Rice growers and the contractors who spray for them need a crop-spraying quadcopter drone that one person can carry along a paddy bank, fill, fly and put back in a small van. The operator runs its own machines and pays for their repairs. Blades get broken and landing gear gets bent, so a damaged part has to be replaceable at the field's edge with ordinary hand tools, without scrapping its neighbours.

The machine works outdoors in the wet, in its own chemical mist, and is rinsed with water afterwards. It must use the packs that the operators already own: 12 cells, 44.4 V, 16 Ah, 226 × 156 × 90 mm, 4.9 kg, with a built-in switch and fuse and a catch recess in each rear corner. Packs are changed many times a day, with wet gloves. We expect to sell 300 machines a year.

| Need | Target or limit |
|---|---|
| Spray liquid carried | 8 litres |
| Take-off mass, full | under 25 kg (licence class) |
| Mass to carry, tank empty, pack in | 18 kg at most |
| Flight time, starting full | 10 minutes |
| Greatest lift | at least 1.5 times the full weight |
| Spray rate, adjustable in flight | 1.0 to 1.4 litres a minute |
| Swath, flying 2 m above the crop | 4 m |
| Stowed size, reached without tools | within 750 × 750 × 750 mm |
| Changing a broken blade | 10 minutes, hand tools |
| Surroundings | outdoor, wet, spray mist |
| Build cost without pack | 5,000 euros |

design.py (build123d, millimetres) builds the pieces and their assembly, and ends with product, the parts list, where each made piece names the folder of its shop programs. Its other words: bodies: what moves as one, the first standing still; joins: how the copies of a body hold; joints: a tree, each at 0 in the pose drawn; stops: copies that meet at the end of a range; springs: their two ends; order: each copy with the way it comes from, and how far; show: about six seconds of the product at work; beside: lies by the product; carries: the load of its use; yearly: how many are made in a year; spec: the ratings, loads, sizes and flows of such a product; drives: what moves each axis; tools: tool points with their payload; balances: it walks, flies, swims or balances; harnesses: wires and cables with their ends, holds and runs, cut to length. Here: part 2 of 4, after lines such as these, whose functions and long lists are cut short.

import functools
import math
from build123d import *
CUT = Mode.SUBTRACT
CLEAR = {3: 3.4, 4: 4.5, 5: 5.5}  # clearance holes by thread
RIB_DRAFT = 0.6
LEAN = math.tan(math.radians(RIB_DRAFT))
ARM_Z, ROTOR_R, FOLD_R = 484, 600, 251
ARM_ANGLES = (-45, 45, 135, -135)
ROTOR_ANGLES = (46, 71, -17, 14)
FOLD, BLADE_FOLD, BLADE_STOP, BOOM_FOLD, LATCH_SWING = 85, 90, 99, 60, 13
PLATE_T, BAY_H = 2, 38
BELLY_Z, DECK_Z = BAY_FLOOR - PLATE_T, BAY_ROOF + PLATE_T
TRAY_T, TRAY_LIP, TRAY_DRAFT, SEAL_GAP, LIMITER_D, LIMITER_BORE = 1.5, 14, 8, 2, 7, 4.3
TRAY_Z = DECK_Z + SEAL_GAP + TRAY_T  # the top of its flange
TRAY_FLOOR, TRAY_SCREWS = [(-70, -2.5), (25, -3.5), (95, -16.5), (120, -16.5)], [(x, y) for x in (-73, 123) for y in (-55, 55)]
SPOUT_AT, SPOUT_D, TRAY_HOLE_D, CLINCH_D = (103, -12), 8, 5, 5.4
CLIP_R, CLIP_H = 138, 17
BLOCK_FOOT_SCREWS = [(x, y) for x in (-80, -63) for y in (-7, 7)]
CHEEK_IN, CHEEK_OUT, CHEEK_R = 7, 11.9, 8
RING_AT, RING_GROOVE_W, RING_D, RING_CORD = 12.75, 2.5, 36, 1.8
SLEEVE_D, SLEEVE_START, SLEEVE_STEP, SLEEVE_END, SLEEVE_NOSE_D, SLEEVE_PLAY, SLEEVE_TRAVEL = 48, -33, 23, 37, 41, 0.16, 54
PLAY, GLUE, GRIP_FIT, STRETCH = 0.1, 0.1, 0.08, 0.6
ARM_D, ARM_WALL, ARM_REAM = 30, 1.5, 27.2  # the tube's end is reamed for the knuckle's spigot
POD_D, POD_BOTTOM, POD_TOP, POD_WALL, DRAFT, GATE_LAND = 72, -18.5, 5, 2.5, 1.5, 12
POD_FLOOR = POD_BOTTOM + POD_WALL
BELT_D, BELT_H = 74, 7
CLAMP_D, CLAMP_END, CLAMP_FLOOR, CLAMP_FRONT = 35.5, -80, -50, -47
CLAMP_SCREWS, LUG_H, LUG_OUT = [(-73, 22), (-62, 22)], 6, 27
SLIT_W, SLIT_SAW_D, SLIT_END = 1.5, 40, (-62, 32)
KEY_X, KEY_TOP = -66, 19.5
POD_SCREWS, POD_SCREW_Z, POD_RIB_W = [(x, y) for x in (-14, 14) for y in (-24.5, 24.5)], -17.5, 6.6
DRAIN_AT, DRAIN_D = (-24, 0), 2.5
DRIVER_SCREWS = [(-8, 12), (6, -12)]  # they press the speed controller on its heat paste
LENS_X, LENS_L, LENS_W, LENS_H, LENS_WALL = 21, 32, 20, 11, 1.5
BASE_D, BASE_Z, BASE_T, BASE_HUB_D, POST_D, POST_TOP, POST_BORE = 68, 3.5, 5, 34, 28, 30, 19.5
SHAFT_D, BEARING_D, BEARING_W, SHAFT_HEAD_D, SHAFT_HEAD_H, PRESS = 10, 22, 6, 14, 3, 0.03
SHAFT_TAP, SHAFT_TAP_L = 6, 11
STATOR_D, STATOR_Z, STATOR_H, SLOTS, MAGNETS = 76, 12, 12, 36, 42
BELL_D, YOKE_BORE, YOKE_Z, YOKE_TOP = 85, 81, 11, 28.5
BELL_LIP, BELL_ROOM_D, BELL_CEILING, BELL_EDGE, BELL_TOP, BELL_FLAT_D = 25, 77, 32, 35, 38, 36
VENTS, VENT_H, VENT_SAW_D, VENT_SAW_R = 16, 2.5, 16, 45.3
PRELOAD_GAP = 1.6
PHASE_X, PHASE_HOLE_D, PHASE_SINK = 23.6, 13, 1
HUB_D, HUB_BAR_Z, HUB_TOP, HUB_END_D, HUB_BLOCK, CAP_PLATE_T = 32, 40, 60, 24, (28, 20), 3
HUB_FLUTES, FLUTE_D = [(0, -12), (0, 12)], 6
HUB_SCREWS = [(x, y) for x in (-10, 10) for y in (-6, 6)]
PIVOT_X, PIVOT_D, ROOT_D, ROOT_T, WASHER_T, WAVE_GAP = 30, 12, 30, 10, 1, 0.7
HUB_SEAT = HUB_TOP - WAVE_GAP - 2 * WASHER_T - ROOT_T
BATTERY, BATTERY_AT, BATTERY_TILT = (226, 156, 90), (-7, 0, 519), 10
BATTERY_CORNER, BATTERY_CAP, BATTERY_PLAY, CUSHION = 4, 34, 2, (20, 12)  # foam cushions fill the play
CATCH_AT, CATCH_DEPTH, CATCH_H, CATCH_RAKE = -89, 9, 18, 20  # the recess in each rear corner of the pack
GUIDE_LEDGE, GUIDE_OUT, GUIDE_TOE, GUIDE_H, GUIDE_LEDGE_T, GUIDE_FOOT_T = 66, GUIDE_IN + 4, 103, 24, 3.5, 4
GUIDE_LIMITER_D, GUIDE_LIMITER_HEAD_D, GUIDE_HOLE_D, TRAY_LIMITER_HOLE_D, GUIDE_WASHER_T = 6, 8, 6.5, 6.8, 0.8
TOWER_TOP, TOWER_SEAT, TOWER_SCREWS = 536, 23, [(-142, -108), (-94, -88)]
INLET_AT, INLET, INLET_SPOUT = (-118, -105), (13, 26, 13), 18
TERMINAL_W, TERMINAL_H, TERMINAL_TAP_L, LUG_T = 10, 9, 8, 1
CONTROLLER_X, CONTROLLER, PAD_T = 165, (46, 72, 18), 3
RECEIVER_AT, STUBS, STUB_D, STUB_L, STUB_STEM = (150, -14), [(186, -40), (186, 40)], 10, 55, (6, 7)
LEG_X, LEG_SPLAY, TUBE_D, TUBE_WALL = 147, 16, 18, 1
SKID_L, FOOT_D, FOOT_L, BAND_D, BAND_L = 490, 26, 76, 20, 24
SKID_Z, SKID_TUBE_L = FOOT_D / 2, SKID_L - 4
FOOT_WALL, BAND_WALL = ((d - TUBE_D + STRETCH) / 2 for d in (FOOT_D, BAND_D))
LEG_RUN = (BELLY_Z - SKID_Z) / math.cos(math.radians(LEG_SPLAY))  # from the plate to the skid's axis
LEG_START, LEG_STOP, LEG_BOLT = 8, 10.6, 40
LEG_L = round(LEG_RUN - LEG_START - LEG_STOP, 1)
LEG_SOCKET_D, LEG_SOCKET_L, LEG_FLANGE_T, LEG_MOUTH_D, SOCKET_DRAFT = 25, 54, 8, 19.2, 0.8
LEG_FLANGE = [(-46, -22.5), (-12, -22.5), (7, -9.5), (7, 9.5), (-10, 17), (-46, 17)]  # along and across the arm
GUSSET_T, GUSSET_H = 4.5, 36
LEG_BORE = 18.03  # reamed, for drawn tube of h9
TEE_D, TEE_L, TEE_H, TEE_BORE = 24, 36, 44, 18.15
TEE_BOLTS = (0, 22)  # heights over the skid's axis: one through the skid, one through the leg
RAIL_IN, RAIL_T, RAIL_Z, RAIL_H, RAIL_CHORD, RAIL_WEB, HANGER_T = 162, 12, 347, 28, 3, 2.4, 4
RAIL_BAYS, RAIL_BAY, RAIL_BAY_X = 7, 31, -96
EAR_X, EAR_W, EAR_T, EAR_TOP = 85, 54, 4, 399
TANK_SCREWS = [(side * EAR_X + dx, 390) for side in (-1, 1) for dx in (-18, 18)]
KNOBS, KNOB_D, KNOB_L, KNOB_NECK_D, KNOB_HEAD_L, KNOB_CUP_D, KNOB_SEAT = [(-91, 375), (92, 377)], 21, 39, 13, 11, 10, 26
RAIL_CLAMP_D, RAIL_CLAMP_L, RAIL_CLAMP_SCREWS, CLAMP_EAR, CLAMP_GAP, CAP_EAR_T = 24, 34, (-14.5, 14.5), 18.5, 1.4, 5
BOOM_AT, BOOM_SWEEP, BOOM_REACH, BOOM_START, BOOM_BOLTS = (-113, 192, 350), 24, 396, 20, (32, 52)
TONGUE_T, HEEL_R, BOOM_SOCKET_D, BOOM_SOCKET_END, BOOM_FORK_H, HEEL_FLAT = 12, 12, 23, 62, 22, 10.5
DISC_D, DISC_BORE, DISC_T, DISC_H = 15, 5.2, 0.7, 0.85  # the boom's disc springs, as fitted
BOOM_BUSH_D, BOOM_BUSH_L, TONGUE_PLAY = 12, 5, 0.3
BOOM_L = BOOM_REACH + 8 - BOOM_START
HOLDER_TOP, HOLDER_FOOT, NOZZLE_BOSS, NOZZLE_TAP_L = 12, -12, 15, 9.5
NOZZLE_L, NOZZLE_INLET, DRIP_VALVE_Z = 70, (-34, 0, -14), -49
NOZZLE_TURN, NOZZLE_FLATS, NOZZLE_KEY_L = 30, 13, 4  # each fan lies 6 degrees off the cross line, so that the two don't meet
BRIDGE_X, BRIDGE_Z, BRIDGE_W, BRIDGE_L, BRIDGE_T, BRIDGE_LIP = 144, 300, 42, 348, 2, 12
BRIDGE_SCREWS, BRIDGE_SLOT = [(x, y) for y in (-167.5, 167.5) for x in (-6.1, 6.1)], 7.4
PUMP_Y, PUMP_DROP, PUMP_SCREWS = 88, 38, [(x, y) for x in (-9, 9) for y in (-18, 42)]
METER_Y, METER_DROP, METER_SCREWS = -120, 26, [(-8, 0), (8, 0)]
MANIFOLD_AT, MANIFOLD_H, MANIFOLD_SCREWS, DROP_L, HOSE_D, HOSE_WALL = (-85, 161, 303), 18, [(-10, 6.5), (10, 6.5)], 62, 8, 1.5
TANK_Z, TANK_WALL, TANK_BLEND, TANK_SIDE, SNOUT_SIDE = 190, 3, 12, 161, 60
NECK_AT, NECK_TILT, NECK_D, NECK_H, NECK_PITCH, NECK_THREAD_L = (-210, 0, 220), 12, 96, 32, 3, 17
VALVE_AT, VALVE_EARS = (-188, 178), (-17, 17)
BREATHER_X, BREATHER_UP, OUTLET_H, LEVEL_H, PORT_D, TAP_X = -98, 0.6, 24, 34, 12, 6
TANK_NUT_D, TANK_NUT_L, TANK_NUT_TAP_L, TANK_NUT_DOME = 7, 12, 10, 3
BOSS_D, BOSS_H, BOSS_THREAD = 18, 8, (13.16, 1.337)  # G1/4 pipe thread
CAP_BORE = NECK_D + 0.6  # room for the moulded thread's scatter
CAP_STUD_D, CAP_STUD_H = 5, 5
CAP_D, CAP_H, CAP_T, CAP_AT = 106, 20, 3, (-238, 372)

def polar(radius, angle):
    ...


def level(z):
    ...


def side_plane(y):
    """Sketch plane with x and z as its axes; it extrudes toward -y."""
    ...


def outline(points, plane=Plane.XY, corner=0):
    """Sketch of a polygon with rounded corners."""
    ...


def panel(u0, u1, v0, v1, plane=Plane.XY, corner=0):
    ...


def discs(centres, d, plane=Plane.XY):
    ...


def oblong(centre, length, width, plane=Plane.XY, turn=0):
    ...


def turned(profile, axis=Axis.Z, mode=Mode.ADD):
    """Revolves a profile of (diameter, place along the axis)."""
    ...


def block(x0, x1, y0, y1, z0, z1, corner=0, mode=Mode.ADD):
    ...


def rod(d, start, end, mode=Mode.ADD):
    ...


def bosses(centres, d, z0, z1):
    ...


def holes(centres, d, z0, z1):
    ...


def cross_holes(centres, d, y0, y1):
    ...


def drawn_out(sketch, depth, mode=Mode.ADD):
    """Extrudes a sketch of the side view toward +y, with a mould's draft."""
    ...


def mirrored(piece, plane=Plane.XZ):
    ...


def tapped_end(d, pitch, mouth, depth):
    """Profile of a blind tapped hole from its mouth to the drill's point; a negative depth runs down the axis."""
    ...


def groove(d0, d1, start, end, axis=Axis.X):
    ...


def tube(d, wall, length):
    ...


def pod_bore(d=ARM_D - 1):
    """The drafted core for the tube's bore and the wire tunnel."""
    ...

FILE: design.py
def pod_room():
    """The controller's room, less the four ribs that carry the motor."""
    d = POD_D - 2 * POD_WALL
    with BuildPart() as room:
        turned([(0, POD_FLOOR), (d - 3.2, POD_FLOOR), (d - 1.2, POD_FLOOR + 1), (d, POD_TOP), (0, POD_TOP)])
        for x, y in POD_SCREWS:
            extrude(oblong((1.2 * x, 1.2 * y), 18.6, POD_RIB_W, level(POD_FLOOR), math.degrees(math.atan2(y, x))), POD_TOP - POD_FLOOR - 1, taper=1, mode=CUT)
    return room.part


def pod_casting():
    """The pod as it leaves the die, without its side core."""
    lean = 2 * math.tan(math.radians(DRAFT))
    with BuildPart() as pod:
        belt = [(POD_D - lean * BELT_H / 2, BELT_H / 2), (BELT_D - 0.5, BELT_H / 5)]
        turned([(0, POD_BOTTOM), (POD_D + lean * POD_BOTTOM, POD_BOTTOM), *((d, -z) for d, z in belt), (BELT_D, 0), *belt[::-1], (POD_D - lean * POD_TOP, POD_TOP), (0, POD_TOP)])
        fillet(pod.edges().filter_by(GeomType.CIRCLE).sort_by(Axis.Z)[0], 3)
        rod(CLAMP_D, (CLAMP_END, 0, 0), (-26, 0, 0))
        extrude(outline([(CLAMP_FRONT, POD_TOP), (0, POD_TOP), (0, 25), (CLAMP_FRONT - 0.6, 25)], Plane.XZ), 20, both=True, mode=CUT)
        extrude(panel(CLAMP_END + 1, CLAMP_SCREWS[1][0] + 7, 10, LUG_OUT, corner=4), POD_WALL, both=True, taper=DRAFT)
        for x, y in CLAMP_SCREWS:
            extrude(oblong((x, y - 5), 10 + POD_RIB_W, POD_RIB_W, turn=90), LUG_H, both=True, taper=DRAFT)
        extrude(discs([(KEY_X, 0)], 8, level(KEY_TOP - 5)), 5, taper=DRAFT)
        block(POD_D / 2 - 2, BELT_D / 2 + 0.1, -GATE_LAND / 2, GATE_LAND / 2, -1, 1)  # the gate's land
        add(pod_room(), mode=CUT)
        extrude(discs(POD_SCREWS, 6.8, level(POD_BOTTOM)), POD_SCREW_Z - POD_BOTTOM, taper=3, mode=CUT)
        extrude(oblong((LENS_X, 0), LENS_L - 2.6, LENS_W - 2.6, level(POD_BOTTOM), 90), POD_WALL, mode=CUT)
    return pod.part


def make_motor_pod():
    with BuildPart() as pod:
        add(pod_casting())
        add(pod_bore(), mode=CUT)
        rod(ARM_D, (CLAMP_END, 0, 0), (CLAMP_FLOOR, 0, 0), CUT)
        holes([(0, 0)], BASE_D, BASE_Z, POD_TOP)
        holes(POD_SCREWS, CLEAR[3], POD_SCREW_Z, POD_TOP)
        holes(CLAMP_SCREWS, CLEAR[3], 0, LUG_H)
        holes(CLAMP_SCREWS, 3, -LUG_H, 0)
        holes([(KEY_X, 0)], 3, 0, KEY_TOP)
        holes([DRAIN_AT], DRAIN_D, POD_BOTTOM, POD_FLOOR)
        holes(DRIVER_SCREWS, CLEAR[3], POD_BOTTOM, POD_FLOOR)
        extrude(oblong((SLIT_END[0] - 25, SLIT_END[1]), SLIT_SAW_D + 50, SLIT_SAW_D), SLIT_W / 2, both=True, mode=CUT)
    return pod.part


def lens_room():
    with BuildPart() as room:
        extrude(oblong((0, 0), LENS_L - 2 * LENS_WALL - 2, LENS_W - 2 * LENS_WALL - 2, level(2), 90), LENS_WALL - LENS_H - 2, taper=3)
        fillet(room.edges().group_by(Axis.Z)[0], 1.5)
        bosses([(0, 0)], DRAIN_D, -LENS_H, 0)
    return room.part


def make_lamp_lens():
    with BuildPart() as lens:
        extrude(oblong((0, 0), LENS_L, LENS_W, turn=90), -LENS_H, taper=3)
        fillet(lens.edges().group_by(Axis.Z)[0], 3)
        extrude(oblong((0, 0), LENS_L - 3, LENS_W - 3, turn=90), 2, taper=1)
        add(lens_room(), mode=CUT)
    return lens.part


# ---------------------------------------------------------------- motor and propeller hub

BASE_OUTSIDE = [(BASE_D - 1, BASE_Z), (BASE_D - PLAY, BASE_Z + 0.45), (BASE_D - PLAY, BASE_Z + BASE_T - 0.5), (BASE_D - PLAY - 1, BASE_Z + BASE_T), (BASE_HUB_D, BASE_Z + BASE_T),
                (BASE_HUB_D, STATOR_Z), (POST_D - GLUE / 2, STATOR_Z), (POST_D - GLUE / 2, POST_TOP - 0.5), (POST_D - 1, POST_TOP)]
# Seats of the 6900 bearings, sealed on both sides: N7 for the lower, which takes the thrust, and G6 for the upper, which floats on its wave washer.
# Only their two rings are drawn
SEAT_D, FLOAT_D, FLOAT_FLOOR = BEARING_D - PRESS / 2, BEARING_D + PRESS / 2, POST_TOP - BEARING_W - PRELOAD_GAP
BASE_INSIDE = [(BEARING_D + 0.8, BASE_Z), (SEAT_D, BASE_Z + 0.4), (SEAT_D, BASE_Z + BEARING_W), (POST_BORE, BASE_Z + BEARING_W),
               (POST_BORE, FLOAT_FLOOR), (FLOAT_D, FLOAT_FLOOR), (FLOAT_D, POST_TOP - 0.4), (BEARING_D + 0.8, POST_TOP)]


def make_motor_base():
    with BuildPart() as base:
        turned([*BASE_OUTSIDE, *BASE_INSIDE[::-1]])
        holes(POD_SCREWS, 3, BASE_Z, STATOR_Z)
        holes([(PHASE_X, 0)], PHASE_HOLE_D, BASE_Z, STATOR_Z)
        extrude(discs([(PHASE_X, 0)], PHASE_HOLE_D + 2 * PHASE_SINK, level(BASE_Z)), PHASE_SINK, taper=45, mode=CUT)  # the sleeved leads bend over this edge
    return base.part


BELL_OUTSIDE = [(YOKE_BORE - 0.3, BELL_LIP), (YOKE_BORE + 2 * PRESS, BELL_LIP + 0.3), (YOKE_BORE + 2 * PRESS, YOKE_TOP), (BELL_D, YOKE_TOP), (BELL_D, BELL_EDGE - 1),
                (BELL_D - 2, BELL_EDGE), (BELL_FLAT_D, BELL_TOP)]
BELL_INSIDE = [(BELL_ROOM_D, BELL_LIP), (BELL_ROOM_D, BELL_CEILING), (SHAFT_D, BELL_CEILING), (SHAFT_D, BELL_TOP - 0.4), (SHAFT_D + 0.8, BELL_TOP)]


def make_motor_bell():
    """The magnet ring is pressed on its unbroken spigot, with retaining compound. Together they are balanced to G6.3, with putty under the ceiling"""
    with BuildPart() as bell:
        turned([*BELL_OUTSIDE, *BELL_INSIDE[::-1]])
        with BuildSketch(level(BELL_CEILING - VENT_H)):
            with PolarLocations(VENT_SAW_R, VENTS):
                Circle(VENT_SAW_D / 2)
        extrude(amount=VENT_H, mode=CUT)
        holes(HUB_SCREWS, 3, BELL_CEILING, BELL_TOP)
    return bell.part


SHAFT_END = BASE_Z + 0.2
SHAFT_OUTSIDE = [(SHAFT_D - 1, SHAFT_END), (SHAFT_D, SHAFT_END + 0.5), (SHAFT_D, BELL_CEILING), (SHAFT_D + PRESS, BELL_CEILING + 0.5), (SHAFT_D + PRESS, BELL_TOP),
                 (SHAFT_HEAD_D - PLAY / 2, BELL_TOP), (SHAFT_HEAD_D - PLAY / 2, BELL_TOP + SHAFT_HEAD_H - 0.5), (SHAFT_HEAD_D - 1, BELL_TOP + SHAFT_HEAD_H)]


def make_motor_shaft():
    with BuildPart() as shaft:
        turned([*SHAFT_OUTSIDE, (0, BELL_TOP + SHAFT_HEAD_H), *tapped_end(SHAFT_TAP, 1, SHAFT_END, SHAFT_TAP_L)[::-1]])
    return shaft.part


SPACER_L, SPACER_BORE, SPACER_END_D = POST_TOP - BASE_Z - 2 * BEARING_W, 10.2, 13.5
SPACER_OUTSIDE = [(SPACER_END_D, 0), (SPACER_END_D, 2), (POST_BORE - 0.6, 3), (POST_BORE - 0.6, SPACER_L - 3), (SPACER_END_D, SPACER_L - 2), (SPACER_END_D, SPACER_L)]


def make_bearing_spacer():
    """It carries the shaft screw's pull from inner ring to inner ring, past the balls. Its belly centres it until the shaft is in."""
    with BuildPart() as spacer:
        turned([*SPACER_OUTSIDE, (SPACER_BORE, SPACER_L), (SPACER_BORE, 0)])
    return spacer.part


def lozenge(middle_d, end_d, plane=Plane.XY):
    """Sketch round a middle disc and a disc at each blade pivot."""
    turn = math.degrees(math.acos((middle_d - end_d) / 2 / PIVOT_X))
    (x0, y0), (x1, y1) = polar(middle_d / 2, turn), polar(end_d / 2, turn)
    with BuildSketch(plane) as sketch:
        with BuildLine():
            for s in (1, -1):
                ThreePointArc((s * x0, s * y0), (0, s * middle_d / 2), (-s * x0, s * y0))
                ThreePointArc((s * (PIVOT_X + x1), -s * y1), (s * (PIVOT_X + end_d / 2), 0), (s * (PIVOT_X + x1), s * y1))
                for t in (1, -1):
                    Line((s * x0, t * y0), (s * (PIVOT_X + x1), t * y1))
        make_face()
    return sketch.sketch


def make_propeller_hub():
    with BuildPart() as hub:
        bosses([(0, 0)], HUB_D - 1, BELL_TOP, HUB_BAR_Z)
        extrude(lozenge(HUB_D, HUB_END_D, level(HUB_BAR_Z)), HUB_SEAT - HUB_BAR_Z, dir=(0, 0, 1))
        block(-HUB_BLOCK[0] / 2, HUB_BLOCK[0] / 2, -HUB_BLOCK[1] / 2, HUB_BLOCK[1] / 2, HUB_SEAT, HUB_TOP, 4)
        holes(HUB_FLUTES, FLUTE_D, HUB_SEAT, HUB_TOP)
        holes([(0, 0)], SHAFT_HEAD_D, BELL_TOP, HUB_TOP)
        holes(HUB_SCREWS, CLEAR[3], BELL_TOP, HUB_TOP)
        holes([(-PIVOT_X, 0), (PIVOT_X, 0)], 5, BELL_TOP, HUB_TOP)
    return hub.part


def make_hub_plate():
    with BuildPart() as plate:
        extrude(lozenge(HUB_END_D + 3, HUB_END_D), CAP_PLATE_T, dir=(0, 0, 1))
        holes(HUB_SCREWS, CLEAR[3], 0, CAP_PLATE_T)
        holes([(-PIVOT_X, 0), (PIVOT_X, 0)], 5.3, 0, CAP_PLATE_T)
        holes([(0, 0)], 9, 0, CAP_PLATE_T)
    return plate.part


PIVOT_L, PIVOT_BORE = HUB_TOP - HUB_SEAT, 5.1
PIVOT_OUTSIDE = [(PIVOT_D - 0.6, 0), (PIVOT_D - 2 * PLAY, 0.2), (PIVOT_D - 2 * PLAY, PIVOT_L - 0.2), (PIVOT_D - 0.6, PIVOT_L)]


def make_pivot_sleeve():
    with BuildPart() as sleeve:
        turned([*PIVOT_OUTSIDE, (PIVOT_BORE, PIVOT_L), (PIVOT_BORE, 0)])
    return sleeve.part


# ---------------------------------------------------------------- landing gear

LEG_WAY = Vector(0, *polar(1, LEG_SPLAY - 90))  # down a left leg


LEG_ON_ARM = LEG_X * math.sqrt(2) - FOLD_R
SOCKET_SCREWS = [tuple(Vector(x - LEG_ON_ARM, y).rotate(Axis.Z, 45))[:2] for x, y in BLOCK_FOOT_SCREWS]


def over_leg_socket():
    """All that lies above the socket: the plate, and the room of the lock sleeve."""
    edge = SLEEVE_START - LEG_ON_ARM - 1.5
    with BuildPart() as room:
        extrude(outline([(-150, 0), (edge - 12, 0), (edge, -4), (150, -4), (150, 90), (-150, 90)], Plane.XZ.rotated((0, 0, 45))), 150, both=True)
    return room.part


def leg_socket_core(toward):
    """One of the two drafted pins that meet in the middle of the bore."""
    with BuildPart() as core:
        extrude(discs([(0, 0)], TUBE_D - 2.4, Plane(LEG_WAY * (LEG_SOCKET_L / 2 - 2), x_dir=(1, 0, 0), z_dir=LEG_WAY * toward)), LEG_SOCKET_L / 2 + 4, taper=-1.9)
    return core.part


def leg_gussets():
    """A flange under the root block, with a wall down each side that runs into the socket."""
    across, under = Plane((0, 0, 0), x_dir=(1, 0, 0), z_dir=LEG_WAY).offset(-14), Plane.XY.rotated((0, 0, 45))
    plan = lambda corners: [tuple(across.to_local_coords(under.from_local_coords(corner)))[:2] for corner in corners]
    with BuildSketch() as inside:
        add(outline(plan([(-70, LEG_FLANGE[0][1]), *LEG_FLANGE[1:-1], (-70, LEG_FLANGE[-1][1])]), corner=GUSSET_T + 3))
        offset(amount=-GUSSET_T - 1.5)
    with BuildPart() as between:
        extrude(across * inside.sketch, LEG_SOCKET_L, taper=-DRAFT)
        block(-80, 80, -80, 80, -LEG_FLANGE_T, 40, mode=CUT)
    with BuildPart() as edge:
        turned([(0, -GUSSET_H), (TUBE_D + 4 * GUSSET_H, -GUSSET_H), (TUBE_D + 5, GUSSET_H), (0, GUSSET_H)])
    with BuildPart() as reach:
        add(edge.part, rotation=(180 + LEG_SPLAY, 0, 0))
        block(-80, 80, -80, 80, -LEG_FLANGE_T, 40)
    with BuildPart() as gussets:
        extrude(outline(plan(LEG_FLANGE), across, GUSSET_T + 3), LEG_SOCKET_L, taper=DRAFT)
        add(reach.part, mode=Mode.INTERSECT)
        add(between.part, mode=CUT)
    return gussets.part


def leg_socket_casting():
    """For the front left and rear right corner."""
    top, pad = Plane(LEG_WAY * -6, x_dir=(1, 0, 0), z_dir=LEG_WAY), LEG_SOCKET_D / 2 + (LEG_BOLT + 3) * math.tan(math.radians(SOCKET_DRAFT))
    with BuildPart() as socket:
        extrude(discs([(0, 0)], LEG_SOCKET_D, top), LEG_SOCKET_L + 6, taper=SOCKET_DRAFT)
        extrude(panel(-pad, pad, -4, 4, top), LEG_BOLT + 12, taper=SOCKET_DRAFT)
        extrude(panel(pad - 1, pad, -3, 3, top), 12)  # the gate's land
        add(leg_gussets())
        add([over_leg_socket(), *(leg_socket_core(toward) for toward in (-1, 1))], mode=CUT)
    return socket.part


@functools.cache
def make_leg_socket_a():
    with BuildPart() as socket:
        add(leg_socket_casting())
        rod(LEG_BORE, LEG_WAY * -6, LEG_WAY * (LEG_SOCKET_L + 1), CUT)
        extrude(discs([(0, 0)], LEG_MOUTH_D, Plane(LEG_WAY * LEG_SOCKET_L, z_dir=-LEG_WAY)), 1, taper=45, mode=CUT)
        rod(3.2, LEG_WAY * LEG_BOLT - (14, 0, 0), LEG_WAY * LEG_BOLT + (14, 0, 0), CUT)
        holes(SOCKET_SCREWS, CLEAR[4], -LEG_FLANGE_T, 0)
    return socket.part


def make_leg_socket_b():
    return mirrored(make_leg_socket_a(), Plane.YZ)


def make_leg():
    with BuildPart() as leg:
        add(tube(TUBE_D, TUBE_WALL, LEG_L))
        rod(3.2, (-TUBE_D, 0, LEG_BOLT - LEG_START), (TUBE_D, 0, LEG_BOLT - LEG_START), CUT)
        low = LEG_RUN - LEG_START - TEE_BOLTS[1]
        rod(3.2, (0, -TUBE_D, low), (0, TUBE_D, low), CUT)
    return leg.part


def make_skid():
    across = Vector(polar(TUBE_D, 90 + LEG_SPLAY))  # the tees lean with the legs
    with BuildPart() as skid:
        add(tube(TUBE_D, TUBE_WALL, SKID_TUBE_L))
        for x in (-LEG_X, LEG_X):
            middle = Vector(0, 0, SKID_TUBE_L / 2 + x)
            rod(3.2, middle - across, middle + across, CUT)
    return skid.part


def tee_body():
    with BuildPart() as tee:
        turned([(0, -TEE_L / 2), (TEE_D - 2, -TEE_L / 2), (TEE_D, 3 - TEE_L / 2), (TEE_D, TEE_L / 2 - 3), (TEE_D - 2, TEE_L / 2), (0, TEE_L / 2)], Axis.X)
        turned([(0, 0), (TEE_D - 1, 0), (TEE_D - 1, TEE_H - 2), (TEE_D - 2, TEE_H), (0, TEE_H)])
        extrude(outline([(-15, 10), (15, 10), (15, 14), (11, 28), (-11, 28), (-15, 14)], Plane.XZ), 1.2, both=True)
        for z in TEE_BOLTS:  # seats for the bolts and their nuts
            extrude(discs([(0, z)], 8.4, Plane.XZ), LEG_SOCKET_D / 2, both=True, taper=RIB_DRAFT)
    return tee.part


def tee_cores():
    """The drafted bores: two halves for the skid, and the leg's."""
    cores = []
    for axis, start, end in ((Axis.X, 0, TEE_L / 2), (Axis.X, 0, -TEE_L / 2), (Axis.Z, LEG_STOP, TEE_H)):
        with BuildPart() as core:
            turned([(0, 0.97 * start), (TEE_BORE, start), (TEE_BORE + abs(end - start) / 54, end), (0, end)], axis)
        cores.append(core.part)
    return cores


def make_skid_tee():
    with BuildPart() as tee:
        add(tee_body())
        for core in tee_cores():
            add(core, mode=CUT)
        cross_holes([(0, z) for z in TEE_BOLTS], 3.2, -TEE_D, TEE_D)
    return tee.part


def make_skid_foot():
    return tube(FOOT_D, FOOT_WALL, FOOT_L)


def make_skid_band():
    return tube(BAND_D, BAND_WALL, BAND_L)


SADDLE_Y = LEG_X + (BELLY_Z - RAIL_Z) * math.tan(math.radians(LEG_SPLAY)) - RAIL_IN  # a leg's axis, from the rail's back
CLAMP_SPLIT = Plane((0, 0, 0), x_dir=(1, 0, 0), z_dir=(0, -LEG_WAY.Z, LEG_WAY.Y))
BOOM_PIVOT = (BOOM_AT[0], BOOM_AT[1] - RAIL_IN, BOOM_AT[2] - RAIL_Z)
# Hangers under the girder, whose sides keep the nuts from turning: middle, half width, underside, screws
HANGERS = [(BRIDGE_X, 12, BRIDGE_Z - RAIL_Z, [(BRIDGE_X + x, y - RAIL_IN) for x, y in BRIDGE_SCREWS[2:]]),
           (MANIFOLD_AT[0], 15.9, MANIFOLD_AT[2] + MANIFOLD_H / 2 - RAIL_Z, [(MANIFOLD_AT[0] + x, MANIFOLD_AT[1] + y - RAIL_IN) for x, y in MANIFOLD_SCREWS])]


@functools.cache
def rail_moulding():
    """A lattice girder between two legs, with the tank's ears, the boom's fork and hangers for bridge and manifold."""
    half, inner, saddle, back = RAIL_H / 2, RAIL_H / 2 - RAIL_CHORD, RAIL_CLAMP_D / 2, side_plane(0)
    px, py, pz = BOOM_PIVOT
    slope = math.degrees(math.atan2(2 * inner, RAIL_BAY / 2))
    with BuildSketch(side_plane(RAIL_T)) as lattice:
        with Locations((RAIL_BAY_X, 0)):
            Rectangle(RAIL_BAYS * RAIL_BAY, 2 * inner, align=(Align.MIN, Align.CENTER))
        for k in range(2 * RAIL_BAYS):
            with Locations((RAIL_BAY_X + (k + 0.5) * RAIL_BAY / 2, 0)):
                Rectangle(RAIL_BAY, RAIL_WEB, rotation=slope * (-1) ** k, mode=CUT)
        with Locations(*((RAIL_BAY_X + k * RAIL_BAY, 0) for k in range(1, RAIL_BAYS))):
            Rectangle(RAIL_WEB, RAIL_H, mode=CUT)
        fillet(lattice.vertices(), 1)
    with BuildPart() as rail:
        drawn_out(panel(saddle - LEG_X - 1, LEG_X - saddle + 1, -half, half, back), RAIL_T)
        drawn_out(lattice.sketch, -RAIL_T, CUT)
        for x0, x1 in ((-LEG_X, RAIL_BAY_X - RAIL_WEB), (RAIL_BAY_X + RAIL_BAYS * RAIL_BAY + RAIL_WEB, LEG_X)):
            drawn_out(panel(x0, x1, -inner, inner, side_plane(RAIL_T)), -RAIL_T, CUT)
        for x in (-LEG_X, LEG_X):
            centre, screws = Vector(x, SADDLE_Y, 0), [(x + dx, 0) for dx in RAIL_CLAMP_SCREWS]
            drawn_out(panel(x - saddle, x + saddle, -half, half, back), SADDLE_Y + 5)
            drawn_out(panel(x - CLAMP_EAR, x + CLAMP_EAR, -4, 4, back, 3), SADDLE_Y + 5)
            with BuildPart(mode=Mode.PRIVATE) as hollow:
                drawn_out(panel(x - TUBE_D / 2, x + TUBE_D / 2, -inner, inner, back, 1), SADDLE_Y - 4)
                rod(RAIL_CLAMP_D - 1, centre - LEG_WAY * RAIL_H, centre + LEG_WAY * RAIL_H, CUT)
            add(hollow.part, mode=CUT)
            extrude(panel(-22, 22, -20, 20, Plane(Pos(centre) * CLAMP_SPLIT.location).offset(-CLAMP_GAP / 2)), 15, mode=CUT)
            rod(TUBE_D, centre - LEG_WAY * RAIL_H, centre + LEG_WAY * RAIL_H, CUT)
            drawn_out(discs(screws, CLEAR[3] + 0.4, side_plane(SADDLE_Y + 5)), -SADDLE_Y - 5, CUT)
        for x in (-EAR_X, EAR_X):
            with BuildSketch(back, mode=Mode.PRIVATE) as ear:
                with Locations((x, half - 1)):
                    Rectangle(EAR_W, EAR_TOP - RAIL_Z - half + 1, align=(Align.CENTER, Align.MIN))
                fillet(ear.vertices().group_by(Axis.Y)[-1], 9)
            drawn_out(ear.sketch, EAR_T)
        for z0, z1 in ((-BOOM_FORK_H / 2, (py - HEEL_R) * LEAN - TONGUE_T / 2), (TONGUE_T / 2 + TONGUE_PLAY, BOOM_FORK_H / 2)):
            with BuildPart(mode=Mode.PRIVATE) as lug:
                drawn_out(panel(px - 11, px + 11, pz + z0, pz + z1, back), py + 11)
                extrude(oblong((px, 0), 2 * py + 21, 23, turn=90), RAIL_H, both=True, mode=Mode.INTERSECT)
            add(lug.part)
        for x in (px + 2 - HEEL_FLAT, px + HEEL_FLAT - 2):  # the boom's stops
            drawn_out(panel(x - 2.2, x + 2.2, -inner - 1, inner + 1, back), py - HEEL_R - PLAY)
        for x, width, under, _ in HANGERS:
            drawn_out(panel(x - width, x + width, under, under + HANGER_T, back), RAIL_T - 1)
            for x0 in (x - width, x + width - RAIL_CHORD):
                drawn_out(panel(x0, x0 + RAIL_CHORD, under + 1, 1 - half, back), RAIL_T - 1)
        cross_holes([(x, z - RAIL_Z) for x, z in TANK_SCREWS + KNOBS], 5, 0, EAR_T)
    return rail.part


@functools.cache
def make_tank_rail_left():
    with BuildPart() as rail:
        add(rail_moulding())
        holes([BOOM_PIVOT[:2]], 5.2, -RAIL_H, RAIL_H)
        holes([BOOM_PIVOT[:2]], BOOM_BUSH_D + 2 * PLAY, BOOM_PIVOT[2], RAIL_H)  # through this the springs press the boom's tongue on the lower lug
        for _, _, under, screws in HANGERS:
            holes(screws, CLEAR[3], under, under + HANGER_T)
    return rail.part


def make_rail_clamp_cap():  # the collar is split, with a bolt on each side
    inside = side_plane(-8)
    with BuildPart() as cap:
        rod(RAIL_CLAMP_D, LEG_WAY * -RAIL_CLAMP_L, LEG_WAY * RAIL_CLAMP_L)
        drawn_out(panel(-20, 20, -RAIL_CLAMP_L / 2, RAIL_CLAMP_L / 2, inside), 30, Mode.INTERSECT)
        drawn_out(panel(-CLAMP_EAR, CLAMP_EAR, -4.5, 4.5, inside, 3), 8 + CAP_EAR_T)
        extrude(panel(-30, 30, -30, 30, CLAMP_SPLIT.offset(CLAMP_GAP / 2)), -20, mode=CUT)
        rod(TUBE_D, LEG_WAY * -RAIL_CLAMP_L, LEG_WAY * RAIL_CLAMP_L, CUT)
        cross_holes([(x, 0) for x in RAIL_CLAMP_SCREWS], CLEAR[3], -8, CAP_EAR_T)
    return cap.part


def make_tank_rail_right():
    return mirrored(make_tank_rail_left())


KNOB_OUTSIDE = [(KNOB_NECK_D, 0), (KNOB_NECK_D, KNOB_L - KNOB_HEAD_L - 3), (KNOB_D, KNOB_L - KNOB_HEAD_L), (KNOB_D, KNOB_L - 1.5), (KNOB_D - 3, KNOB_L)]


def make_rail_knob():  # its screw is the third through each of the tank's ears
    with BuildPart() as knob:
        turned([*KNOB_OUTSIDE, (KNOB_CUP_D, KNOB_L), (KNOB_CUP_D, KNOB_SEAT), (CLEAR[4], KNOB_SEAT), (CLEAR[4], 0)])
    return knob.part

# ---------------------------------------------------------------- spray gear

def make_boom_socket():
    """The heel's two flats meet the rail with the boom open and folded."""
    open_wall, shut_wall = 180 - BOOM_SWEEP, 180 - BOOM_SWEEP - BOOM_FOLD
    corner = lambda wall, run: tuple(Vector(polar(HEEL_R, wall)) + Vector(polar(run, wall + 90)))[:2]
    neck = BOOM_START - 4
    with BuildPart() as socket:
        with BuildSketch():
            with BuildLine():
                CenterArc((0, 0), HEEL_R, shut_wall, BOOM_FOLD)
                Polyline(polar(HEEL_R, open_wall), corner(open_wall, HEEL_FLAT), (-6, -10), (neck + 2, -9), (neck + 2, 9), corner(shut_wall, -HEEL_FLAT), polar(HEEL_R, shut_wall))
            make_face()
        extrude(amount=TONGUE_T / 2, both=True)
        turned([(0, neck), (BOOM_SOCKET_D - 2, neck), (BOOM_SOCKET_D, neck + 1), (BOOM_SOCKET_D, BOOM_SOCKET_END - 2), (BOOM_SOCKET_D - 2, BOOM_SOCKET_END), (0, BOOM_SOCKET_END)], Axis.X)
        bosses([(x, 0) for x in BOOM_BOLTS], 8, HOLDER_FOOT, HOLDER_TOP)
        rod(TUBE_D + 3 * PLAY, (BOOM_START, 0, 0), (BOOM_SOCKET_END, 0, 0), CUT)
        holes([(x, 0) for x in BOOM_BOLTS], 3.2, -BOOM_SOCKET_D, BOOM_SOCKET_D)
        holes([(0, 0)], 5.3, -TONGUE_T, TONGUE_T)
    return socket.part


BOOM_HOLES = [*((x - BOOM_START, 3.2) for x in BOOM_BOLTS), (BOOM_REACH - BOOM_START, 4.2)]


def make_boom_tube():
    with BuildPart() as boom:
        add(tube(TUBE_D, TUBE_WALL, BOOM_L))
        for z, d in BOOM_HOLES:
            rod(d, (-TUBE_D, 0, z), (TUBE_D, 0, z), CUT)
    return boom.part


def make_nozzle_holder():
    end = BOOM_START + BOOM_L - BOOM_REACH
    with BuildPart() as holder:
        rod(BOOM_SOCKET_D, (-20, 0, 0), (end + 5, 0, 0))
        fillet(holder.edges().filter_by(GeomType.CIRCLE).sort_by(Axis.X)[-1], 6)
        bosses([(0, 0)], 20, HOLDER_FOOT - NOZZLE_KEY_L, 0)
        hexagon(NOZZLE_FLATS + 3 * PLAY, HOLDER_FOOT - NOZZLE_KEY_L, HOLDER_FOOT, CUT, NOZZLE_TURN)  # it sets the fan's direction
        bosses([(0, 0)], 10, 0, NOZZLE_BOSS)
        rod(TUBE_D + 3 * PLAY, (-20, 0, 0), (end, 0, 0), CUT)
        holes([(0, 0)], CLEAR[4], HOLDER_FOOT, NOZZLE_BOSS)
    return holder.part


BRIDGE_HOLES = [([(x, y + METER_Y) for x, y in METER_SCREWS], CLEAR[3] + 0.2), ([(x, y + PUMP_Y) for x, y in PUMP_SCREWS], CLEAR[4]), ([(0, y) for y in range(-84, 40, 30)], 18)]


def bridge_slots():
    """They let the rails stand as far apart as the tank has come out."""
    return [oblong(centre, BRIDGE_SLOT, CLEAR[3], turn=90) for centre in BRIDGE_SCREWS]


def make_pump_bridge():
    with BuildPart() as bridge:
        with BuildSketch(Plane.XZ):
            with Locations((0, -BRIDGE_LIP)):
                RectangleRounded(BRIDGE_W, 2 * BRIDGE_LIP, 2 * BRIDGE_T)
                RectangleRounded(BRIDGE_W - 2 * BRIDGE_T, 2 * (BRIDGE_LIP - BRIDGE_T), BRIDGE_T, mode=CUT)
                Rectangle(BRIDGE_W, BRIDGE_LIP, align=(Align.CENTER, Align.MAX), mode=CUT)
        extrude(amount=BRIDGE_L / 2, both=True)
        for centres, d in BRIDGE_HOLES:
            holes(centres, d, -BRIDGE_T, 0)
        for slot in bridge_slots():
            extrude(slot, -BRIDGE_T, mode=CUT)
    return bridge.part


def make_drop_tube():
    return tube(HOSE_D, HOSE_WALL, DROP_L)


CAP_STUD = [(CAP_STUD_D - 1, -CAP_STUD_H), (CAP_STUD_D, 0.5 - CAP_STUD_H), (CAP_STUD_D, 0)]
CAP_OUTSIDE = [(CAP_D - 4, 0), (CAP_D, 2), (CAP_D, CAP_H - 0.5), (CAP_D - 1, CAP_H)]
CAP_RELIEF = (NECK_D + 1, CAP_T, CAP_T + 5)


def make_filler_cap():
    d, floor, end = CAP_RELIEF
    with BuildPart() as cap:
        turned([(0, -CAP_STUD_H), *CAP_STUD, *CAP_OUTSIDE, (CAP_BORE, CAP_H), (CAP_BORE, end), (d, end), (d, floor), (0, floor)])
    return cap.part


GASKET_T = 2


def make_cap_gasket():
    return tube(CAP_RELIEF[0] + GRIP_FIT, 6, GASKET_T)


def make_damping_pad():
    with BuildPart() as pad:
        block(-CONTROLLER[0] / 2, CONTROLLER[0] / 2, -CONTROLLER[1] / 2, CONTROLLER[1] / 2, 0, PAD_T, 4)
    return pad.part


# ---------------------------------------------------------------- standard parts

def hexagon(flats, z0, z1, mode=Mode.ADD, turn=0):
    extrude(outline([polar(flats / math.sqrt(3), turn + 60 * k) for k in range(6)], level(z0)), z1 - z0, mode=mode)


@functools.cache
def make_cap_screw(d, length):
    head, key = {3: (5.5, 2.5), 4: (7, 3), 5: (8.5, 4)}[d]
    with BuildPart() as screw:
        turned([(0, -length), (d - 0.7, -length), (d, 0.35 - length), (d, 0), (head, 0), (head, d - 0.3), (head - 0.6, d), (0, d)])
        hexagon(key, 0.45 * d, d, CUT)
    return screw.part


@functools.cache
def make_button_screw(d, length):
    head, high, key = {3: (5.7, 1.65, 2), 4: (7.6, 2.2, 2.5), 5: (9.5, 2.75, 3), 6: (10.5, 3.3, 4)}[d]
    with BuildPart() as screw:
        turned([(0, -length), (d - 0.7, -length), (d, 0.35 - length), (d, 0), (head, 0), (head, 0.15 * high), (0.9 * head, 0.4 * high), (1.25 * key, high), (0, high)])
        hexagon(key, 0.3 * high, high, CUT)
    return screw.part


@functools.cache
def make_tapping_screw(length):
    with BuildPart() as screw:
        turned([(0, -length), (0.6, -length), (2.9, 2.3 - length), (2.9, 0), (5.5, 0), (5.5, 1.4), (3.6, 2.4), (0, 2.4)])
        block(-1.5, 1.5, -0.35, 0.35, 1.1, 2.4, mode=CUT)
        block(-0.35, 0.35, -1.5, 1.5, 1.1, 2.4, mode=CUT)
    return screw.part


def make_locknut(d):
    flats, body, high = {3: (5.5, 2.4, 4), 5: (8, 4.7, 6.2)}[d]
    with BuildPart() as nut:
        hexagon(flats, 0, body)
        turned([(0, body), (0.94 * flats, body), (0.8 * flats, high), (0, high)])
        holes([(0, 0)], d, 0, high)
    return nut.part


def make_ring(outside, bore, high):
    """A washer, shim, plain bush or bearing ring."""
    return tube(outside, (outside - bore) / 2, high)


def make_guide_limiter():
    """Its head sets the gasket's gap, and its shank carries the screw's pull past the tray and the guide's foot."""
    with BuildPart() as limiter:
        bosses([(0, 0)], GUIDE_LIMITER_HEAD_D, 0, SEAL_GAP)
        bosses([(0, 0)], GUIDE_LIMITER_D, SEAL_GAP, SEAL_GAP + TRAY_T + GUIDE_FOOT_T)
        Hole(LIMITER_BORE / 2)
    return limiter.part


def make_disc_spring():
    with BuildPart() as spring:
        turned([(DISC_D, 0), (DISC_D, DISC_T), (DISC_BORE, DISC_H), (DISC_BORE, DISC_H - DISC_T)])
    return spring.part


def make_tank_boss():
    with BuildPart() as boss:
        turned([(BOSS_THREAD[0], -TANK_WALL), (BOSS_D, -TANK_WALL), (BOSS_D, 0), (26, 0), (26, 2.5), (22, 3.5), (22, BOSS_H), (BOSS_THREAD[0], BOSS_H)])
    return boss.part


def make_insert(d, length):
    with BuildPart() as insert:
        turned([(d, 0), (d + 1, 0), (d + 1, -length), (d, -length)])
    return insert.part


def make_dowel(d, length):
    with BuildPart() as dowel:
        bosses([(0, 0)], d, 0, length)
        chamfer(dowel.edges().filter_by(GeomType.CIRCLE), d / 10)
    return dowel.part


def make_standoff(d, flats, length):
    with BuildPart() as standoff:
        hexagon(flats, 0, length)
        holes([(0, 0)], d, 0, length)
    return standoff.part


def make_o_ring():
    with BuildPart() as ring:
        Torus((RING_D + RING_CORD) / 2, RING_CORD / 2)
    return ring.part


def make_tank_nut():  # its knurls and undercuts are drawn as a plain shank
    seat = RAIL_IN - TANK_SIDE
    with BuildPart() as nut:
        turned([(0, -TANK_NUT_L), (TANK_NUT_D, -TANK_NUT_L), (TANK_NUT_D, 0), (12, 0), (12, seat), (4, seat), (4, -TANK_NUT_TAP_L), (0, -TANK_NUT_TAP_L)])
        fillet(nut.edges().group_by(Axis.Z)[0], TANK_NUT_DOME)
    return nut.part


def make_tube_plug():  # its ribs are drawn as a plain shank
    with BuildPart() as plug:
        turned([(0, 2), (TUBE_D - 1, 2), (TUBE_D - 0.2, 0), *((TUBE_D - 2 * TUBE_WALL + 2 * PRESS, z) for z in (0, -10)), (13, -10), (13, 0), (0, 0)])
    return plug.part


def make_grommet(d, bore):
    with BuildPart() as grommet:
        turned([(bore, -1.5), (d + 2, -1.5), (d + 2, 0), (d, 0), (d, PLATE_T), (d + 2, PLATE_T), (d + 2, PLATE_T + 1.5), (bore, PLATE_T + 1.5)])
    return grommet.part


SPOUT_Z = TRAY_Z + TRAY_FLOOR[-1][1]


def make_drain_spout():
    end, bore = BELLY_Z - SPOUT_Z - 5, SPOUT_D - 3
    with BuildPart() as spout:
        turned([(bore, 0.6), (SPOUT_D + 3, 0.6), (SPOUT_D + 4, 0), (SPOUT_D + STRETCH, 0), (SPOUT_D + STRETCH, -TRAY_T), (SPOUT_D + 2, -TRAY_T), (SPOUT_D - 0.4, -5), (SPOUT_D - 1, end), (bore, end)])
    return spout.part


def make_clinch_nut():
    with BuildPart() as nut:
        turned([(4, -0.9), (CLINCH_D, -0.9), (CLINCH_D, 0), (7.9, 0), (7.9, 2), (4, 2)])
    return nut.part


def make_cable_clip():
    with BuildPart() as clip:
        block(-9, 9, -9, 9, 0, 2, 2)
        block(-3, 3, -2, 2, 2, CLIP_H - 5.5)
        rod(13, (-3, 0, CLIP_H), (3, 0, CLIP_H))
        rod(9.8, (-3, 0, CLIP_H), (3, 0, CLIP_H), CUT)
    return clip.part


# ---------------------------------------------------------------- bought units

def make_stator():
    """Toothed stack with a coil on each tooth, on a spoked carrier."""
    with BuildPart() as stator:
        with BuildSketch(level(STATOR_Z)):
            Circle(STATOR_D / 2)
            Circle(STATOR_D / 2 - 1.2, mode=CUT)
            with PolarLocations(STATOR_D / 2, SLOTS, 180 / SLOTS):
                Rectangle(4, 1.6, mode=CUT)
            Circle(STATOR_D / 2 - 9.5)
            Circle(POST_D / 2, mode=CUT)
            with PolarLocations(21.5, 7, 45, 315):
                Circle(5, mode=CUT)
            with PolarLocations(STATOR_D / 2 - 5.5, SLOTS):
                Rectangle(9.6, 2.4)
        extrude(amount=STATOR_H)
        with BuildSketch(level(STATOR_Z - 2)):
            with PolarLocations(STATOR_D / 2 - 5.3, SLOTS):
                Rectangle(7, 5)
        extrude(amount=STATOR_H + 4)
    return stator.part


def make_magnet_ring():
    with BuildPart() as ring:
        turned([(YOKE_BORE, YOKE_Z), (BELL_D - 1, YOKE_Z), (BELL_D, YOKE_Z + 0.5), (BELL_D, YOKE_TOP), (YOKE_BORE, YOKE_TOP)])
        with BuildSketch(level(STATOR_Z)):
            with PolarLocations(STATOR_D / 2 + 0.5, MAGNETS):
                Rectangle(2.4, 4.8, align=(Align.MIN, Align.CENTER))
        extrude(amount=STATOR_H)
    return ring.part


DRIVER_TOP, DRIVER_BACK = POD_FLOOR + 10, -18


def make_motor_controller():
    with BuildPart() as unit:
        block(DRIVER_BACK, 28, -18, 18, POD_FLOOR, DRIVER_TOP, 7)
        bosses([(LENS_X, -5), (LENS_X, 5)], 5, POD_FLOOR - 2, POD_FLOOR)
        holes(DRIVER_SCREWS, 3, POD_FLOOR, POD_FLOOR + 4.5)
    return unit.part


BATTERY_LEAD = (-66, -84, 56)


def make_battery_case():
    length, width, high = BATTERY
    with BuildPart() as case:
        Box(length, width, high, align=(Align.CENTER, Align.CENTER, Align.MIN))
        fillet(case.edges(), BATTERY_CORNER)
        for x in (BATTERY_CAP - length / 2, length / 2 - 24):  # seams of the end caps
            with BuildSketch(Plane.YZ.offset(x)):
                with Locations((0, high / 2)):
                    Rectangle(width + 2, high + 2)
                    RectangleRounded(width - 2, high - 2, 3, mode=CUT)
            extrude(amount=1.5, mode=CUT)
        for side in SIDES:
            flank, rake = side * width / 2, CATCH_DEPTH * math.tan(math.radians(CATCH_RAKE))
            block(BATTERY_CAP - length / 2, length / 2 - BATTERY_CORNER, flank - 1, flank + 1, high - 10, high - 8.5, mode=CUT)  # the lid's seam
            floor = flank - side * CATCH_DEPTH
            extrude(outline([(-length / 2, flank), (CATCH_AT, flank), (CATCH_AT - rake, floor), (-length / 2, floor)]), CATCH_H, mode=CUT)
        block(BATTERY_CAP - length / 2, length / 2 - 12, 2.5 - width / 2, width / 2 - 2.5, 2.5, high - 2.5, mode=CUT)
        for x0, x1 in ((-55, -13), (-4, 36), (44, 86)):
            extrude(panel(x0, x1, 18, 72, Plane.XZ, 7), width, both=True, mode=CUT)
        block(34, 84, -56, 56, high - 0.6, high, 4, CUT)
        x, y, z = BATTERY_LEAD
        block(x - 10, x + 10, y - 5, -width / 2, z - 16, z, 2)
        rod(12, (-length / 2 - 1.5, -58, 72), (-length / 2, -58, 72))
        for k in range(4):
            rod(4, (-length / 2 - 0.6, 10 * k - 36, 76), (-length / 2, 10 * k - 36, 76))
        with BuildSketch(level(30)):  # carrying strap
            with Locations((-length / 2, 0)):
                Ellipse(50, 52)
                Ellipse(47, 49, mode=CUT)
                Rectangle(60, 110, align=(Align.MIN, Align.CENTER), mode=CUT)
        extrude(amount=22)
    return case.part


def make_battery_cells():
    length, width, high = BATTERY
    with BuildPart() as cells:
        block(BATTERY_CAP - length / 2, length / 2 - 12, 2.5 - width / 2, width / 2 - 2.5, 2.5, high - 2.5)
    return cells.part


PLUG_H, PLUG_DEPTH, INLET_H = 20, 10, TOWER_TOP - DECK_Z + 2


def make_power_socket():
    w, length, spout = INLET
    with BuildPart() as socket:
        block(-w / 2, w / 2, -length / 2, length / 2, 0, INLET_H, 2)
        block(-INLET_SPOUT / 2, INLET_SPOUT / 2, 0.2, INLET_SPOUT, 0, spout)
        extrude(oblong((0, 0), length - 3, w - 3, level(INLET_H), 90), -PLUG_DEPTH, mode=CUT)
    return socket.part


def make_power_plug():
    w, length, _ = INLET
    with BuildPart() as plug:
        block(-w / 2 - 1, w / 2 + 1, -length / 2 - 0.5, length / 2 + 0.5, 0, PLUG_H, 3)
        extrude(oblong((0, 0), length - 3 + 2 * PRESS, w - 3 + 2 * PRESS, turn=90), -PLUG_DEPTH)
    return plug.part


def make_power_terminal():  # its solder pins are not drawn
    with BuildPart() as terminal:
        block(-TERMINAL_W / 2, TERMINAL_W / 2, -TERMINAL_W / 2, TERMINAL_W / 2, 0, TERMINAL_H, 0.5)
        holes([(0, 0)], 5, TERMINAL_H - TERMINAL_TAP_L, TERMINAL_H)
    return terminal.part


def cased_unit(length, width, high):
    with BuildPart() as unit:
        block(-length / 2, length / 2, -width / 2, width / 2, 0, high, 3)
        chamfer(unit.edges().group_by(Axis.Z)[-1], 1)
    return unit.part


RECEIVER, AERIAL_D, AERIAL_H, CAMERA_L, LAMP_L = (40, 52, 14), 54, 15, 18, 8


def make_satellite_receiver():
    with BuildPart() as unit:
        bosses([(0, 0)], AERIAL_D, 0, AERIAL_H)
        fillet(unit.edges().group_by(Axis.Z)[-1], 6)
    return unit.part


def make_stub_aerial():
    with BuildPart() as aerial:
        bosses([(0, 0)], STUB_D, -STUB_L, 0)
        fillet(aerial.edges().group_by(Axis.Z)[0], 3)
        bosses([(0, 0)], STUB_STEM[0], 0, STUB_STEM[1])
    return aerial.part


def make_panel_unit(depth, lens_d, lens_l):
    """The camera or the status lamp: a square body behind a panel, with its lens through it"""
    with BuildPart() as unit:
        block(-10, 10, -10, 10, -depth, 0, 2)
        bosses([(0, 0)], lens_d, 0, lens_l)
        fillet(unit.edges().group_by(Axis.Z)[-1], 2)
    return unit.part


PUMP_INLET, PUMP_OUTLET, PUMP_LEAD = (-44, -40, -PUMP_DROP - 10), (0, -74, -METER_DROP), (37, 30, -PUMP_DROP)


def round_socket(mouth, inward, d, depth):
    """For a sealed M8 or M12 plug"""
    rod(d + 2, mouth, Vector(mouth) + Vector(inward) * (depth + 4))
    rod(d, mouth, Vector(mouth) + Vector(inward) * depth, CUT)
    rod(d / 2, mouth, Vector(mouth) + Vector(inward) * depth)


def make_pump():
    z = -PUMP_DROP
    with BuildPart() as pump:
        block(-15, 15, -26, 50, -20, 0, 3)
        rod(52, (0, -20, z), (0, 62, z))
        extrude(panel(-28, 28, z - 26, z + 26, side_plane(-20), 10), 41)
        rod(17, PUMP_INLET, (-26, *PUMP_INLET[1:]))
        rod(14, PUMP_OUTLET, (0, -60, PUMP_OUTLET[2]))
        round_socket(PUMP_LEAD, (-1, 0, 0), 12, 9)
        rod(31, (0, -8, z), (0, 42, z), CUT)  # rotor room
        rod(8.06, (0, -34, z), (0, 62, z), CUT)
        rod(22, (0, -31, z), (0, -21, z), CUT)  # eccentric's room
        rod(36, (0, -52, z), (0, -36, z), CUT)  # diaphragm chamber
        rod(8, PUMP_INLET, (0, *PUMP_INLET[1:]), CUT)
        rod(5, PUMP_OUTLET, (0, -50, PUMP_OUTLET[2]), CUT)
        holes(PUMP_SCREWS, 4, -9, 0)
    return pump.part


def make_pump_rotor():
    with BuildPart() as rotor:
        rod(8, (0, -33.9, 0), (0, 61, 0))
        rod(30, (0, -7, 0), (0, 41, 0))
        rod(16, (1.5, -30, 0), (1.5, -22, 0))
    return rotor.part


METER_INLET, METER_OUTLET, METER_LEAD = (0, 28, -METER_DROP), (-72, 0, -METER_DROP), (-28, 20, -METER_DROP)


def make_flow_meter():
    z = -METER_DROP
    with BuildPart() as meter:
        block(-14, 14, -8, 8, z, 0, 3)
        rod(24, (-44, 0, z), (15, 0, z))
        rod(16, METER_OUTLET, (-44, 0, z))
        rod(14, (0, 0, z), METER_INLET)
        round_socket(METER_LEAD, (0, -1, 0), 8, 7)
        rod(5, METER_OUTLET, (3, 0, z), CUT)
        rod(4.8, (0, 0, z), METER_INLET, CUT)
        holes(METER_SCREWS, 3, -9, 0)
    return meter.part


MANIFOLD_PORT, CROSS_PORT, DROP_START = 25, 14, -7


def make_manifold(side):
    """Push-in block: a cross port and a drop port; on the right (-1) also the feed and the bleed port."""
    with BuildPart() as manifold:
        block(-16, 16, min(-7 * side, 12 * side), max(-7 * side, 12 * side), -MANIFOLD_H / 2, MANIFOLD_H / 2, 3)
        rod(13, (0, 0, 0), (0, -side * CROSS_PORT, 0))
        bosses([(0, 0)], 13, -17, 0)
        if side < 0:
            rod(13, (-MANIFOLD_PORT, 0, 0), (MANIFOLD_PORT, 0, 0))
            rod(4.6, (-MANIFOLD_PORT, 0, 0), (MANIFOLD_PORT, 0, 0), CUT)
        rod(4.2, (0, 0, 0), (0, -side * CROSS_PORT, 0), CUT)
        holes([(0, 0)], 5, -17, 3)
        holes([(0, 0)], HOSE_D - GRIP_FIT, -17, DROP_START)
        holes([(x, side * y) for x, y in MANIFOLD_SCREWS], CLEAR[3], -MANIFOLD_H, MANIFOLD_H)
    return manifold.part


STRAINER_L, STRAINER_GRIP = 46, 11


def make_line_strainer():
    with BuildPart() as strainer:
        turned([(HOSE_D - GRIP_FIT, 0), (13, 0), (13, -4), (17, -6), (17, -14), (22, -15), (22, -24), (18, -25), (18, -28), (22, -29), (22, -38), (14, -41), (14, -STRAINER_L),
                (5, -STRAINER_L), (5, -STRAINER_GRIP), (HOSE_D - GRIP_FIT, -STRAINER_GRIP)])
    return strainer.part


def make_nozzle_body():
    z = NOZZLE_INLET[2]
    with BuildPart() as body:
        turned([(0, -5), (16, -5), (16, -22), (19, -22), (19, -30), (16, -31), (16, -40), (26, -43), (26, -NOZZLE_L), (17, -NOZZLE_L), (17, -NOZZLE_L - 10), (0, -NOZZLE_L - 10)])
        hexagon(NOZZLE_FLATS, -5, 0)
        rod(21, (0, 0, DRIP_VALVE_Z), (18, 0, DRIP_VALVE_Z))
        with BuildSketch(Plane.YZ.offset(16)):  # the drip valve's fluted cap
            with Locations((0, DRIP_VALVE_Z)):
                Circle(14)
                with PolarLocations(15, 10):
                    Circle(2.2, mode=CUT)
        extrude(amount=13)
        rod(14, (29, 0, DRIP_VALVE_Z), (33, 0, DRIP_VALVE_Z))
        holes([(0, 0)], 4, -NOZZLE_TAP_L, 0)
        holes([(0, 0)], 5.4, -NOZZLE_L - 10, -11)
        groove(12, 17, z - 3, z + 3, Axis.Z)
        rod(5, (-8, 0, z), (0, 0, z), CUT)
    return body.part


def make_nozzle_inlet():
    """The nozzle's banjo, which is turned toward its hose."""
    z = NOZZLE_INLET[2]
    with BuildPart() as inlet:
        bosses([(0, 0)], 20, z - 8, z + 8)
        rod(15, NOZZLE_INLET, (0, 0, z))
        rod(19, (-30, 0, z), (-18, 0, z))
        holes([(0, 0)], 16, z - 8, z + 8)
        rod(5, NOZZLE_INLET, (0, 0, z), CUT)
    return inlet.part


def make_nozzle_cap():
    with BuildPart() as cap:
        turned([(0, 0), (28, 0), (28, -12), (24, -18), (11, -18), (10, -22), (0, -22)])
        block(-2.5, 2.5, -20, 20, -16, -3, 2)
        holes([(0, 0)], 17, -10, 0)
        holes([(0, 0)], 1.2, -22, 0)
        block(-6, 6, -0.6, 0.6, -22, -20, mode=CUT)
    return cap.part


VALVE_PORT = (0, -13, -28)


def make_bleed_valve():
    x, y, z = VALVE_PORT
    with BuildPart() as valve:
        extrude(oblong((0, 0), VALVE_EARS[1] - VALVE_EARS[0] + 15, 15, Plane.XZ), 5)
        block(-11, 11, -23, 0, -16, 12, 4)
        rod(14, VALVE_PORT, (x, y, 0))
        rod(12, (x, y, 0), (x, y, 24))
        rod(17, (x, y, 24), (x, y, 32))
        rod(14, (x, -30, -9), (x, -20, -9))
        add(Pos(x, -30, -9) * TO_RIGHT * make_button_screw(3, 5))
        rod(9, (0, y, -10), (19, y, -10))
        rod(5, VALVE_PORT, (x, y, 0), CUT)
        cross_holes([(dx, 0) for dx in VALVE_EARS], 5, -5, 0)
    return valve.part


OUTLET_PORT, LEVEL_LEAD = (24, 0, 26), (0, 0, 22)


def make_sump_outlet():
    x, _, z = OUTLET_PORT
    with BuildPart() as outlet:
        turned([(0, -22), (11, -22), (11, -TANK_WALL), (BOSS_THREAD[0], -TANK_WALL), (BOSS_THREAD[0], 14), (18, 14), (23, 15), (23, 36), (19, 38), (0, 38)])
        hexagon(19, BOSS_H, 14)
        rod(18, (0, 0, z), OUTLET_PORT)
        holes([(0, 0)], 8.4, -22, z + 5)
        rod(8, (0, 0, z), OUTLET_PORT, CUT)
    return outlet.part


def make_level_sensor():
    with BuildPart() as sensor:
        turned([(0, -9), (9, -4.5), (9, -TANK_WALL), (BOSS_THREAD[0], -TANK_WALL), (BOSS_THREAD[0], LEVEL_LEAD[2]), (0, LEVEL_LEAD[2])])
        hexagon(19, BOSS_H, 14)
        round_socket(LEVEL_LEAD, (0, 0, -1), 8, 7)
    return sensor.part


def make_drain_tap():
    """Drawn shut, with its lever under the sump."""
    with BuildPart() as tap:
        turned([(0, -TANK_WALL), (BOSS_THREAD[0], -TANK_WALL), (BOSS_THREAD[0], 14), (18, 14), (18, 32), (12, 34), (12, 46), (0, 46)])
        hexagon(19, BOSS_H, 14)
        rod(8, (0, 0, 23), (12, 0, 23))
        block(11, 14, -5, 24, 18, 28, 1)
        holes([(0, 0)], 6, -TANK_WALL, 18)
        holes([(0, 0)], 6, 28, 46)
    return tap.part


def make_breather():
    with BuildPart() as breather:
        turned([(2, -8), (PORT_D - 1, -8), (PORT_D + 2, -TANK_WALL - 0.3), (PORT_D + STRETCH, -TANK_WALL - 0.3), (PORT_D + STRETCH, 0), (30, 0), (29, 2), (22, 3.5), (10, 3.5), (9, 7), (2, 7)])
    return breather.part


# ---------------------------------------------------------------- where the copies lie

DOWN, TO_X, TO_LEFT, TO_RIGHT = Rot(180, 0, 0), Rot(0, 90, 0), Rot(-90, 0, 0), Rot(90, 0, 0)
SIDES = (-1, 1)  # right, left
OUTWARD = {-1: TO_RIGHT, 1: TO_LEFT}


def at_height(points, z, turn=Rot(0, 0, 0)):
    return [Pos(x, y, z) * turn for x, y in points]


def each(frames, *places):
    return [frame * place for frame in frames for place in places]


HINGES = [Rot(0, 0, angle) * Pos(FOLD_R, 0, ARM_Z) for angle in ARM_ANGLES]
PODS = each(HINGES, Pos(ROTOR_R - FOLD_R, 0, 0))
ROTORS = [Pos(pod.position) * Rot(0, 0, angle) for pod, angle in zip(PODS, ROTOR_ANGLES)]
PIVOTS = each(ROTORS, Pos(PIVOT_X, 0, 0), Rot(0, 0, 180) * Pos(PIVOT_X, 0, 0))
BEARINGS = (Pos(0, 0, BASE_Z), Pos(0, 0, POST_TOP - BEARING_W))
PINS = each(HINGES, *(Pos(0, side * CHEEK_IN, 0) * OUTWARD[side] for side in SIDES))
FLANKS = [Rot(0, 0, 180), Rot(0, 0, 0)]
LEG_TOPS = each(FLANKS, Pos(LEG_X, LEG_X, BELLY_Z), Pos(-LEG_X, LEG_X, BELLY_Z))
LEGS = each(LEG_TOPS, Rot(180 + LEG_SPLAY, 0, 0))  # z runs down the leg
TEES = each(LEGS, Pos(0, 0, LEG_RUN) * DOWN)
SKIDS = each(FLANKS, Pos(0, LEG_X + LEG_WAY.Y * LEG_RUN, SKID_Z) * TO_X)
RAIL_CLAMPS = each(FLANKS, *(Pos(x, RAIL_IN + SADDLE_Y, RAIL_Z) for x in (LEG_X, -LEG_X)))
